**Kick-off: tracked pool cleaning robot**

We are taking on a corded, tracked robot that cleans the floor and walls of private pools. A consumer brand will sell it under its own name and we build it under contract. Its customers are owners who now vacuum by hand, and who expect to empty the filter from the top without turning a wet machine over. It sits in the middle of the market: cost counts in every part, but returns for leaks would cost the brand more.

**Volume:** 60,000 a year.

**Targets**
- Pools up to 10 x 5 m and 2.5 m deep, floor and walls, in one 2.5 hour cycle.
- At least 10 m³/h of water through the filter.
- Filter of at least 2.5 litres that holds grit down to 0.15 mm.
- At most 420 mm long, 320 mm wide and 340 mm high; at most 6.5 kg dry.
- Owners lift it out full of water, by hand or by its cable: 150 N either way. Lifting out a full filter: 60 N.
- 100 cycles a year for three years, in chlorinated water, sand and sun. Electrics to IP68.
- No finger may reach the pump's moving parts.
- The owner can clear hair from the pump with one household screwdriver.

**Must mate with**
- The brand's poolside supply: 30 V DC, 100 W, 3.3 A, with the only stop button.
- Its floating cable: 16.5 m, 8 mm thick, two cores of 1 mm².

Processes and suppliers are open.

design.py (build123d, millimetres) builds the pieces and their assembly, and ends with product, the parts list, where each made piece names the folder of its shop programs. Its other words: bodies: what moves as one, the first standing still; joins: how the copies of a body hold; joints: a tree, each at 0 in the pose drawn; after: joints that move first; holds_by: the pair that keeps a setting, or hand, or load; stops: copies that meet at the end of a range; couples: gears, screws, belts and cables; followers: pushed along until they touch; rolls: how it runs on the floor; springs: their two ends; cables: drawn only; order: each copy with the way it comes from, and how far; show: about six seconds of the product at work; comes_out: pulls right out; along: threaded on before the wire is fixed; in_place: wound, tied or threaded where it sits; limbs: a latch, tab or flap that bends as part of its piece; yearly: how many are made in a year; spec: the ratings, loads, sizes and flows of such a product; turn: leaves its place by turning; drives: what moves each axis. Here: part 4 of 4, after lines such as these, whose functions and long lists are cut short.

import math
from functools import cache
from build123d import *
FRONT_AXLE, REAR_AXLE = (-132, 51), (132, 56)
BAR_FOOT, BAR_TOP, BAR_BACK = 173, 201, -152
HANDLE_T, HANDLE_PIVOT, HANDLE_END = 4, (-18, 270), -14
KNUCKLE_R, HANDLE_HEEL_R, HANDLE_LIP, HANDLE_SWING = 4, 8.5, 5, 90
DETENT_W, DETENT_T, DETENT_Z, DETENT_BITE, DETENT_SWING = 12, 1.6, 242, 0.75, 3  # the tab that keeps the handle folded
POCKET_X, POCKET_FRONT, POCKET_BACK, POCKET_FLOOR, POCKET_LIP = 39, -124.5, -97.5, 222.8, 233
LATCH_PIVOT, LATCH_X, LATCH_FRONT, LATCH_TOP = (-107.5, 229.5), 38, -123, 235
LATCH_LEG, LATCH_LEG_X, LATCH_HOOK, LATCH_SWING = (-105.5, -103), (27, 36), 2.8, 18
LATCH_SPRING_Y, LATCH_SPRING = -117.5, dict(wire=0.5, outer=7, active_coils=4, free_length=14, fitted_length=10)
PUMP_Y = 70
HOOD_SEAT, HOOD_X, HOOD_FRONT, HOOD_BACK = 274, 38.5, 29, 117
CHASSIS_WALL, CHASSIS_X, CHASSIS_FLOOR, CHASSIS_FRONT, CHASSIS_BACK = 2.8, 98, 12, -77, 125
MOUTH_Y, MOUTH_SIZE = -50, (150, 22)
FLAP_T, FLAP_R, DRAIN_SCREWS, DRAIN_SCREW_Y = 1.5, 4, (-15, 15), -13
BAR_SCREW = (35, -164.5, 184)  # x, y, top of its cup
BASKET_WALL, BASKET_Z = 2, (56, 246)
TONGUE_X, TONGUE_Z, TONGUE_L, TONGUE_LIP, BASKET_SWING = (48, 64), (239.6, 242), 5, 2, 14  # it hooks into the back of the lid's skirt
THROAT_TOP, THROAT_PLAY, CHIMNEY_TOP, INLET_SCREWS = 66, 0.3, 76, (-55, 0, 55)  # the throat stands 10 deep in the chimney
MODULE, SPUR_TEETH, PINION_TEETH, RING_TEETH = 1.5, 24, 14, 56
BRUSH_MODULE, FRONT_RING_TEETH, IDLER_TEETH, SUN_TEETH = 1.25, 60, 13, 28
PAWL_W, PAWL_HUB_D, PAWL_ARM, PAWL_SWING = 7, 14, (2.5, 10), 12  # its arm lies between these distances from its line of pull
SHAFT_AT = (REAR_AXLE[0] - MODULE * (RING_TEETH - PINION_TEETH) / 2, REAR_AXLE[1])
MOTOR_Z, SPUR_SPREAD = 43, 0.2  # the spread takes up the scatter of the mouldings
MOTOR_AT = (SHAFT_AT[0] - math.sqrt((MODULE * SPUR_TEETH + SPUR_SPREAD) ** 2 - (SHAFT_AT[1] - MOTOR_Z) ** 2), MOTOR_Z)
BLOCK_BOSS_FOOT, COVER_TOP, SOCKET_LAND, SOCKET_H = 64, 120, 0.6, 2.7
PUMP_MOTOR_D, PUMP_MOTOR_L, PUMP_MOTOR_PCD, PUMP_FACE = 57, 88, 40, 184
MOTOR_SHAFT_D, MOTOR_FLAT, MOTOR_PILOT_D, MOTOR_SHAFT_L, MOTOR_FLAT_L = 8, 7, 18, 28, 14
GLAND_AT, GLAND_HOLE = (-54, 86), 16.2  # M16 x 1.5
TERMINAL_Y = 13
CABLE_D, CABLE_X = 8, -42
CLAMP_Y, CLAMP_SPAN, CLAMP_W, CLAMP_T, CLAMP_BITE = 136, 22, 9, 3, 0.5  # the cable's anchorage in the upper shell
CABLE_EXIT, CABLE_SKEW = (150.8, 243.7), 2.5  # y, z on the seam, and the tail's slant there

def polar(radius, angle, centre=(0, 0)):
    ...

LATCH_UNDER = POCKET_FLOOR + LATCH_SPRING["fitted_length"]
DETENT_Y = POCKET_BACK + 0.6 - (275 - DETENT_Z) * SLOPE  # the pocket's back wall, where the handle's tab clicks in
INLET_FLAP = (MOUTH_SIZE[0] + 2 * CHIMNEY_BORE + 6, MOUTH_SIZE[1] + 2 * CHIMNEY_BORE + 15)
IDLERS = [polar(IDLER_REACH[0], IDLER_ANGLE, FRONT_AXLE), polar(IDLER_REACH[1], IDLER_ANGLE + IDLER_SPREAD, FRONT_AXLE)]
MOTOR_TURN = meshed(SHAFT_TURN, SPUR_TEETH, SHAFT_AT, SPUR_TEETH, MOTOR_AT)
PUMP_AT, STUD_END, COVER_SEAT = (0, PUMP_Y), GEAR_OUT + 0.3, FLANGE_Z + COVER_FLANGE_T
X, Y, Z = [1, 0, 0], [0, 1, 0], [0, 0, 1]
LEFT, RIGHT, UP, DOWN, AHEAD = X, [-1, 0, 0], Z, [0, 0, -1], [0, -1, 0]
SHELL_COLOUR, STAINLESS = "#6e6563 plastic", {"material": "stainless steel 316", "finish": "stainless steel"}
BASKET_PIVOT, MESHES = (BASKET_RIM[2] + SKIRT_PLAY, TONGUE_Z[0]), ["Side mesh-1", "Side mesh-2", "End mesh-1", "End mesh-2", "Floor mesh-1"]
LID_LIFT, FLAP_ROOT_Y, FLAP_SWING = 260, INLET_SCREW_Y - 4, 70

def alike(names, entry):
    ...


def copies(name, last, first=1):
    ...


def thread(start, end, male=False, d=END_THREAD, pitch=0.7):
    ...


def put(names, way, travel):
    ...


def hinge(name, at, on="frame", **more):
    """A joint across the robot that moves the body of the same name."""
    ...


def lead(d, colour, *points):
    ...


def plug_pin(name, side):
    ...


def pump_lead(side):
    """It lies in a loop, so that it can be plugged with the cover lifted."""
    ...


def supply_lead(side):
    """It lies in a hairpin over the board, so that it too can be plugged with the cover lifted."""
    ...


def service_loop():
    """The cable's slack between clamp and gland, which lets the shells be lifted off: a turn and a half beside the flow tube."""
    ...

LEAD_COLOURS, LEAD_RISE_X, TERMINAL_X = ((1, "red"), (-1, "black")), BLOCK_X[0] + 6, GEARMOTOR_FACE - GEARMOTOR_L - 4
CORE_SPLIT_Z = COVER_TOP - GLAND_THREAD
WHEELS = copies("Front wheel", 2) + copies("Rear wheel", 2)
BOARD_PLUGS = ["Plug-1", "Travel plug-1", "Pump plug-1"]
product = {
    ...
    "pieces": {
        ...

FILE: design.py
        **alike(["Gearmotor screw", "Pump screw"], {"bought": "sealing screw M4x10 with an O-ring under its head, A4", **STAINLESS, "grams": 1.8, "threads": [thread((0, 0, 0), (0, 0, -10), True)]}),
        **alike(["Shaft washer", "Wheel washer", "Idler washer"], {"bought": "large washer ISO7093 M4, 12 x 1, A4", **STAINLESS, "grams": 0.8}),
    },
    "bodies": {
        "frame": ["Chassis-1"],
        "travel": ["Gearmotor shaft-1", "Motor pinion-1", "Drive pin-1", "Pinion screw-1"],
        # The clutch is shut as in forward travel. In reverse the dog slides 1.9 along the hexagon and its pinion stands still
        "transmission": ["Transmission shaft-1", "Spur gear-1", "Rear pinion-1", "Clutch pinion-1", "Clutch dog-1", "Clutch spring-1", "Shim-1",
                         *copies("E-clip", 2), *copies("Shaft washer", 2), *copies("Shaft screw", 2)],
        "pawl": ["Pawl-1"],
        "left rear wheel": ["Rear wheel-1", "Wheel bush-5", "Wheel bush-6"],
        "right rear wheel": ["Rear wheel-2", "Wheel bush-7", "Wheel bush-8"],
        "left front wheel": ["Front wheel-1", "Wheel bush-1", "Wheel bush-2"],
        "right front wheel": ["Front wheel-2", "Wheel bush-3", "Wheel bush-4"],
        "first idler": ["Idler-1"],
        "second idler": ["Idler-2"],
        "brush": ["Axle-1", "Brush pinion-1", "Axle sleeve-1", *copies("Brush core", 2), "Brush skin-1", *copies("Wheel washer", 2), *copies("Wheel screw", 2)],
        "impeller": ["Pump motor shaft-1", "Impeller-1", "Impeller screw-1"],
        "lid": ["Lid-1", "Latch spring-1"],
        "basket": ["Basket-1", "Inlet flap-1", *copies("Inlet screw", 3), *MESHES],
        "handle": ["Handle-1", *copies("Handle pin", 2)],
        "latch": ["Latch-1", *copies("Latch pin", 2)],
    },
    "joins": [
        *[[name, "Chassis-1", "press"] for name in copies("Bush", 4)],
        *[[name, "Lower shell-1", "press"] for name in ("Left float-1", "Right float-1")],
        *[[name, f"{owner}-1", "press"] for owner in ("Handle", "Latch") for name in copies(f"{owner} pin", 2)],
        *[[name, WHEELS[k // 2], "press"] for k, name in enumerate(copies("Wheel bush", 8))],
        *[[name, "Basket-1", "weld"] for name in MESHES],
        *[[name, "Brush skin-1", "press"] for name in copies("Brush core", 2)],
        *[[name, "Board-1", "solder"] for name in BOARD_PLUGS],
        ["Drive pin-1", "Gearmotor shaft-1", "press"],
        ["Shaft seal-1", "Motor housing-1", "press"],
        ["Shaft seal-2", "Motor cover-1", "press"],
    ],
    "joints": [
        hinge("travel", MOTOR_AT),
        hinge("transmission", SHAFT_AT),
        hinge("pawl", SHAFT_AT, range=[-PAWL_SWING, 0], holds_by=["Pawl-1", "Shaft washer-2"]),
        hinge("left rear wheel", REAR_AXLE),
        hinge("right rear wheel", REAR_AXLE),
        hinge("left front wheel", FRONT_AXLE),
        hinge("right front wheel", FRONT_AXLE),
        hinge("first idler", IDLERS[0]),
        hinge("second idler", IDLERS[1]),
        hinge("brush", FRONT_AXLE),
        {"name": "impeller", "type": "hinge", "on": "frame", "moves": "impeller", "at": [*PUMP_AT, PUMP_FACE], "axis": DOWN},
        {"name": "lid", "type": "slide", "on": "frame", "moves": "lid", "at": [0, 0, BASKET_Z[1]], "axis": Z, "range": [0, LID_LIFT], "comes_out": True, "after": {"handle": HANDLE_SWING}, "holds_by": "hand"},
        hinge("handle", HANDLE_PIVOT, "lid", axis=RIGHT, range=[0, HANDLE_SWING], holds_by="hand"),
        hinge("latch", LATCH_PIVOT, "lid", range=[0, LATCH_SWING]),
        hinge("basket", BASKET_PIVOT, "lid", range=[0, BASKET_SWING], holds_by=["Basket-1", "Latch-1"], after={"handle": HANDLE_SWING, "lid": LID_LIFT, "latch": LATCH_SWING}),
    ],
    "stops": [
        {"joint": "lid", "at": 0, "between": ["Lid-1", "Upper shell-1"]},
        *[{"joint": "basket", "at": at, "between": ["Basket-1", "Lid-1"]} for at in (0, BASKET_SWING)],
        {"joint": "pawl", "at": 0, "between": ["Pawl-1", "Chassis-1"]},
        {"joint": "pawl", "at": -PAWL_SWING, "between": ["Pawl-1", "Rear wheel-2"]},
        *[{"joint": "handle", "at": at, "between": ["Handle-1", "Lid-1"]} for at in (0, HANDLE_SWING)],
        *[{"joint": "latch", "at": at, "between": ["Latch-1", "Lid-1"]} for at in (0, LATCH_SWING)],
    ],
    "couples": [
        {"follows": "transmission", "drive": "travel", "ratio": -1, "between": ["Spur gear-1", "Motor pinion-1"]},
        {"follows": "left rear wheel", "drive": "transmission", "ratio": PINION_TEETH / RING_TEETH, "between": ["Rear wheel-1", "Rear pinion-1"]},
        # Forward only: in reverse the pawl holds the right track, the clutch ratchets and the robot pivots
        {"follows": "right rear wheel", "drive": "transmission", "ratio": PINION_TEETH / RING_TEETH, "between": ["Rear wheel-2", "Clutch pinion-1"]},
        {"follows": "left front wheel", "drive": "left rear wheel", "between": ["Front wheel-1", "Rear wheel-1"], "belt": "Track-1"},
        {"follows": "right front wheel", "drive": "right rear wheel", "between": ["Front wheel-2", "Rear wheel-2"], "belt": "Track-2"},
        {"follows": "first idler", "drive": "left front wheel", "ratio": FRONT_RING_TEETH / IDLER_TEETH, "between": ["Idler-1", "Front wheel-1"]},
        {"follows": "second idler", "drive": "first idler", "ratio": -1, "between": ["Idler-2", "Idler-1"]},
        {"follows": "brush", "drive": "second idler", "ratio": -IDLER_TEETH / SUN_TEETH, "between": ["Brush pinion-1", "Idler-2"]},
    ],
    "drives": [
        {"joint": "travel", "by": ["Gearmotor-1", "Gearmotor shaft-1"], "rated": 1.5, "peak": 2, "speed": 660},
        {"joint": "impeller", "by": ["Pump motor-1", "Pump motor shaft-1"], "rated": 0.18, "peak": 0.25, "speed": 16800},
    ],
    "followers": [{"joint": "detent", "between": ["detent", "Lid-1"], "toward": -1}],
    # The wheels roll on their tracks, 6 above the floor
    "rolls": {"along": AHEAD, "wheels": [["left rear wheel", "Rear wheel-1"], ["right rear wheel", "Rear wheel-2"]], "driven_by": "left rear wheel"},
    "limbs": [{"name": "inlet flap", "of": "Inlet flap-1", "box": [[-INLET_FLAP[0], MOUTH_Y - MOUTH_SIZE[1], CHIMNEY_TOP - 1], [INLET_FLAP[0], FLAP_ROOT_Y, CHIMNEY_TOP + FLAP_T + 1]],
               "at": [0, FLAP_ROOT_Y, CHIMNEY_TOP + FLAP_T], "axis": RIGHT, "range": [0, FLAP_SWING]},
              {"name": "detent", "of": "Handle-1", "box": [[-DETENT_W, DETENT_Y - 4, DETENT_Z - 5], [DETENT_W, DETENT_Y + 2, DETENT_Z + 13]],
               "at": [0, DETENT_Y - 0.6 - DETENT_T / 2, DETENT_Z + 13], "axis": RIGHT, "range": [0, DETENT_SWING]}],
    "springs": [
        {"copy": "Latch spring-1", "from": ["lid", [0, LATCH_SPRING_Y, POCKET_FLOOR]], "to": ["latch", [0, LATCH_SPRING_Y, LATCH_UNDER]]},
    ],
    # Supply: 30 V DC, 3.3 A from the 100 W poolside box, which carries the stop button and is left out. Its floating cable (2 x 1 mm2)
    # passes the grommet, is anchored by the cable clamp, lies slack up to the gland and ends on the supply plug. Behind that the board has a 4 A fuse,
    # and a 3.3 V rail (20 mA) for controller and accelerometer, which a diode and 22 uF keep up for 25 ms if the supply sags.
    # Pump motor: 2.3 A, from the board's MOSFET through the pump plug (2 x 0.75 mm2); an amplifier reads its shunt, 0.4 V for each ampere.
    # Gearmotor: 0.9 A, limited to 1.25 A, from the board's H-bridge and shunt through the travel plug (2 x 0.34 mm2). There are no brakes or encoders.
    # The controller holds the sum of both shunts to 3.25 A by the pump's pulse width: the pump starts softly and alone (3.2 A at its peak),
    # is cut back to 2 A while the gearmotor stalls, and is switched off if it jams.
    # The floating cable is 16.5 m long, and only its end is drawn
    "cables": [
        lead(CABLE_D, "#5d7f9e", ((CABLE_X, CABLE_EXIT[0] + 40, CABLE_EXIT[1]), AHEAD), ((CABLE_X, CLAMP_Y - CLAMP_W, CABLE_EXIT[1]), AHEAD),
             *service_loop(), ((*GLAND_AT, CORE_SPLIT_Z), DOWN)),
        *[lead(2.2, colour, *supply_lead(side)) for side, colour in LEAD_COLOURS],
        *[lead(1.8, colour, *pump_lead(side)) for side, colour in LEAD_COLOURS],
        *[lead(1.6, colour, ((TERMINAL_X, MOTOR_AT[0] + side * TERMINAL_Y, MOTOR_Z), RIGHT), ((LEAD_RISE_X, MOTOR_AT[0] + side * TERMINAL_Y, MOTOR_Z + 22), UP),
               ((LEAD_RISE_X, *plug_pin("travel", side)[0][1:]), UP), plug_pin("travel", side)) for side, colour in LEAD_COLOURS],
    ],
    "order": [
        {"put": ["Chassis-1"]},
        put(["Bush-1", "Bush-3"], LEFT, 20), put("Bush-2", RIGHT, 20),
        put(copies("Drain flap", 2), DOWN, 10), put(copies("Drain screw", 4), DOWN, 15),
        put("Blade row-1", DOWN, 10), put(copies("Blade screw", 3), DOWN, 15),
        {"group": "clutch", "steps": [
            {"put": ["Transmission shaft-1"]}, put("E-clip-2", UP, 15), put("Shim-1", RIGHT, 65), put("Clutch spring-1", RIGHT, 65), put("Clutch dog-1", RIGHT, 55),
            {"group": "pinion", "steps": [{"put": ["Clutch pinion-1"]}, put("Bush-4", LEFT, 20)]}, put("@pinion", RIGHT, 45),
            put("Pawl-1", RIGHT, 15), put("Shaft washer-2", RIGHT, 10), put("Shaft screw-2", RIGHT, 15)]},
        put("Spur gear-1", UP, 110), put("@clutch", RIGHT, 255), put("E-clip-1", UP, 100),
        put("Rear pinion-1", LEFT, 35), put("Shaft washer-1", LEFT, 10), put("Shaft screw-1", LEFT, 15),
        {"group": "cover", "steps": [
            {"put": ["Motor cover-1"]}, put("Shaft seal-2", UP, 15), put(["Pump motor-1", "Pump motor shaft-1"], DOWN, 145), put(copies("Pump screw", 4), UP, 20),
            put("Cable gland-1", UP, 80), put("Gland nut-1", DOWN, 50)]},
        {"group": "block", "steps": [
            {"put": ["Motor housing-1"]}, put("Shaft seal-1", LEFT, 15),
            {"put": ["Gearmotor-1", "Gearmotor shaft-1"], "path": [[-MOTOR_SHAFT_L - 0.6, 0, 0], [0, 0, 70]]},
            put(copies("Gearmotor screw", 4), LEFT, 25), put("Drive pin-1", [0, *polar(1, MOTOR_TURN - 90)], 25),
            put("Board-1", UP, 20), put(BOARD_PLUGS, UP, 20), put(copies("Board screw", 4), UP, 20),
            put("O-ring-1", UP, 40), put("@cover", UP, 50), put(copies("Cover screw", 10), UP, 60),
            put("Motor pinion-1", LEFT, 20), put("Pinion screw-1", LEFT, 15), put("Flow tube-1", UP, 100), put(copies("Tube screw", 4), UP, 150)]},
        {"put": ["@block"], "path": [[0, 0, SOCKET_LAND], [0, -1.1, SOCKET_H - SOCKET_LAND + 0.1], [0, -6, 0], [0, 0, 120]]},
        put(copies("Block screw", 4), DOWN, 70),
        {"group": "roller", "steps": [{"put": ["Brush skin-1"]}, put("Brush core-1", LEFT, 100), put("Brush core-2", RIGHT, 100)]},
        put("@roller", DOWN, 100), put("Brush pinion-1", LEFT, 35), put("Axle sleeve-1", RIGHT, 35), put("Rear cowl-1", Y, 70), put(copies("Axle", 2), LEFT, 270),
        put("Idler-2", LEFT, 20), put("Idler-1", LEFT, 20), put(copies("Idler washer", 2), LEFT, 10), put(copies("Idler screw", 2), LEFT, 20),
        *[step for k, (name, out, back) in enumerate(zip(WHEELS, [LEFT, RIGHT] * 2, [RIGHT, LEFT] * 2), 1) for step in (
            {"group": f"wheel {k}", "steps": [{"put": [name]}, put(f"Wheel bush-{2 * k - 1}", out, 20), put(f"Wheel bush-{2 * k}", back, 20)]},
            put(f"@wheel {k}", out, 40), put(f"Wheel washer-{k}", out, 15), put(f"Wheel screw-{k}", out, 25))],
        {"put": copies("Track", 2), "in_place": "wound"},  # each is an endless loop that is stretched 2% over the wheels' flanges
        put("Left side plate-1", LEFT, 50), put(copies("Plate screw", 2), LEFT, 45), put("Right side plate-1", RIGHT, 50), put(copies("Plate screw", 4, 3), RIGHT, 45),
        {"group": "top", "steps": [{"put": ["Upper shell-1"]}, put("Cable clamp-1", DOWN, 40), put(copies("Clamp screw", 2), DOWN, 40)]},
        {"group": "shell", "steps": [
            {"put": ["Lower shell-1"]}, put(["Left float-1", "Right float-1"], UP, 100), put("Grommet-1", UP, 15), put("@top", UP, 150), put(copies("Tower screw", 8), DOWN, 170)]},
        put("@shell", UP, 180), put(copies("Shell screw", 2), UP, 170), put(copies("Shell screw", 4, 3), DOWN, 125),
        put("Impeller-1", UP, 90), put("Impeller screw-1", UP, 85), put("Outlet guard-1", UP, 25), put("Outlet hood-1", UP, 20), put(copies("Hood screw", 2), UP, 40),
        {"group": "basket", "steps": [
            {"put": ["Basket-1"]},
            *[{"put": [name], "path": [step, [0, 0, 190]]} for name, step in zip(MESHES, ([-2, 0, 0], [2, 0, 0], [0, 3, 0], [0, -3, 0], [0, 0, 2]))],
            put("Inlet flap-1", UP, 180), put(copies("Inlet screw", 3), UP, 185)]},
        {"group": "lid", "steps": [
            {"put": ["Lid-1"]},
            {"put": ["@basket"], "turn": {"at": [0, *BASKET_PIVOT], "axis": X, "angle": BASKET_SWING - 0.5}, "path": [[0, -0.5, TONGUE_LIP - 0.6], [0, -TONGUE_L, 0], [0, 0, -40]]},
            put("Latch spring-1", UP, 45), {"put": ["Latch-1"], "path": [[0, LATCH_HOOK + 0.1, 0], [0, 0, 60]]}, put("Latch pin-1", LEFT, 100), put("Latch pin-2", RIGHT, 100)]},
        put("@lid", UP, 240), {**put("Handle-1", UP, 30), "turn": {"at": [0, *HANDLE_PIVOT], "axis": RIGHT, "angle": HANDLE_SWING}},
        put("Handle pin-1", LEFT, 45), put("Handle pin-2", RIGHT, 45),
    ],
    "show": [
        {"move": {"travel": -1440, "impeller": 7200}, "seconds": 3, "steady": True},
        {"move": {"handle": HANDLE_SWING}, "seconds": 0.6},
        {"move": {"lid": LID_LIFT}, "seconds": 0.9},
        {"move": {"latch": LATCH_SWING}, "seconds": 0.2},
        {"move": {"basket": BASKET_SWING}, "seconds": 0.4},
        {"move": {"basket": 0}, "seconds": 0.4},
        {"move": {"latch": 0}, "seconds": 0.2},
        {"move": {"lid": 0}, "seconds": 0.8},
        {"move": {"handle": 0}, "seconds": 0.5},
    ],
    # Full of water it weighs 150 N, by the crossbar or by the cable.
    "spec": {"size": [290, 370, 300], "grams": 5500, "volts": 30, "watts": 100, "ip": 68,
             "loads": [{"on": "Handle-1", "newtons": 60, "way": UP}, {"joint": "latch", "newtons": 50},
                       {"on": "Lower shell-1", "newtons": 150, "way": UP, "at": [0, BAR_SCREW[1], BAR_FOOT]}, {"on": "Cable clamp-1", "newtons": 150, "way": Y}],
             "flows": [{"of": "water", "bar": 0.1, "in": [0, MOUTH_Y, CHASSIS_FLOOR + 3], "out": [0, PUMP_Y + 15, HOOD_SEAT + 8], "open": {"inlet flap": FLAP_SWING}, "bore": 8}]},
}
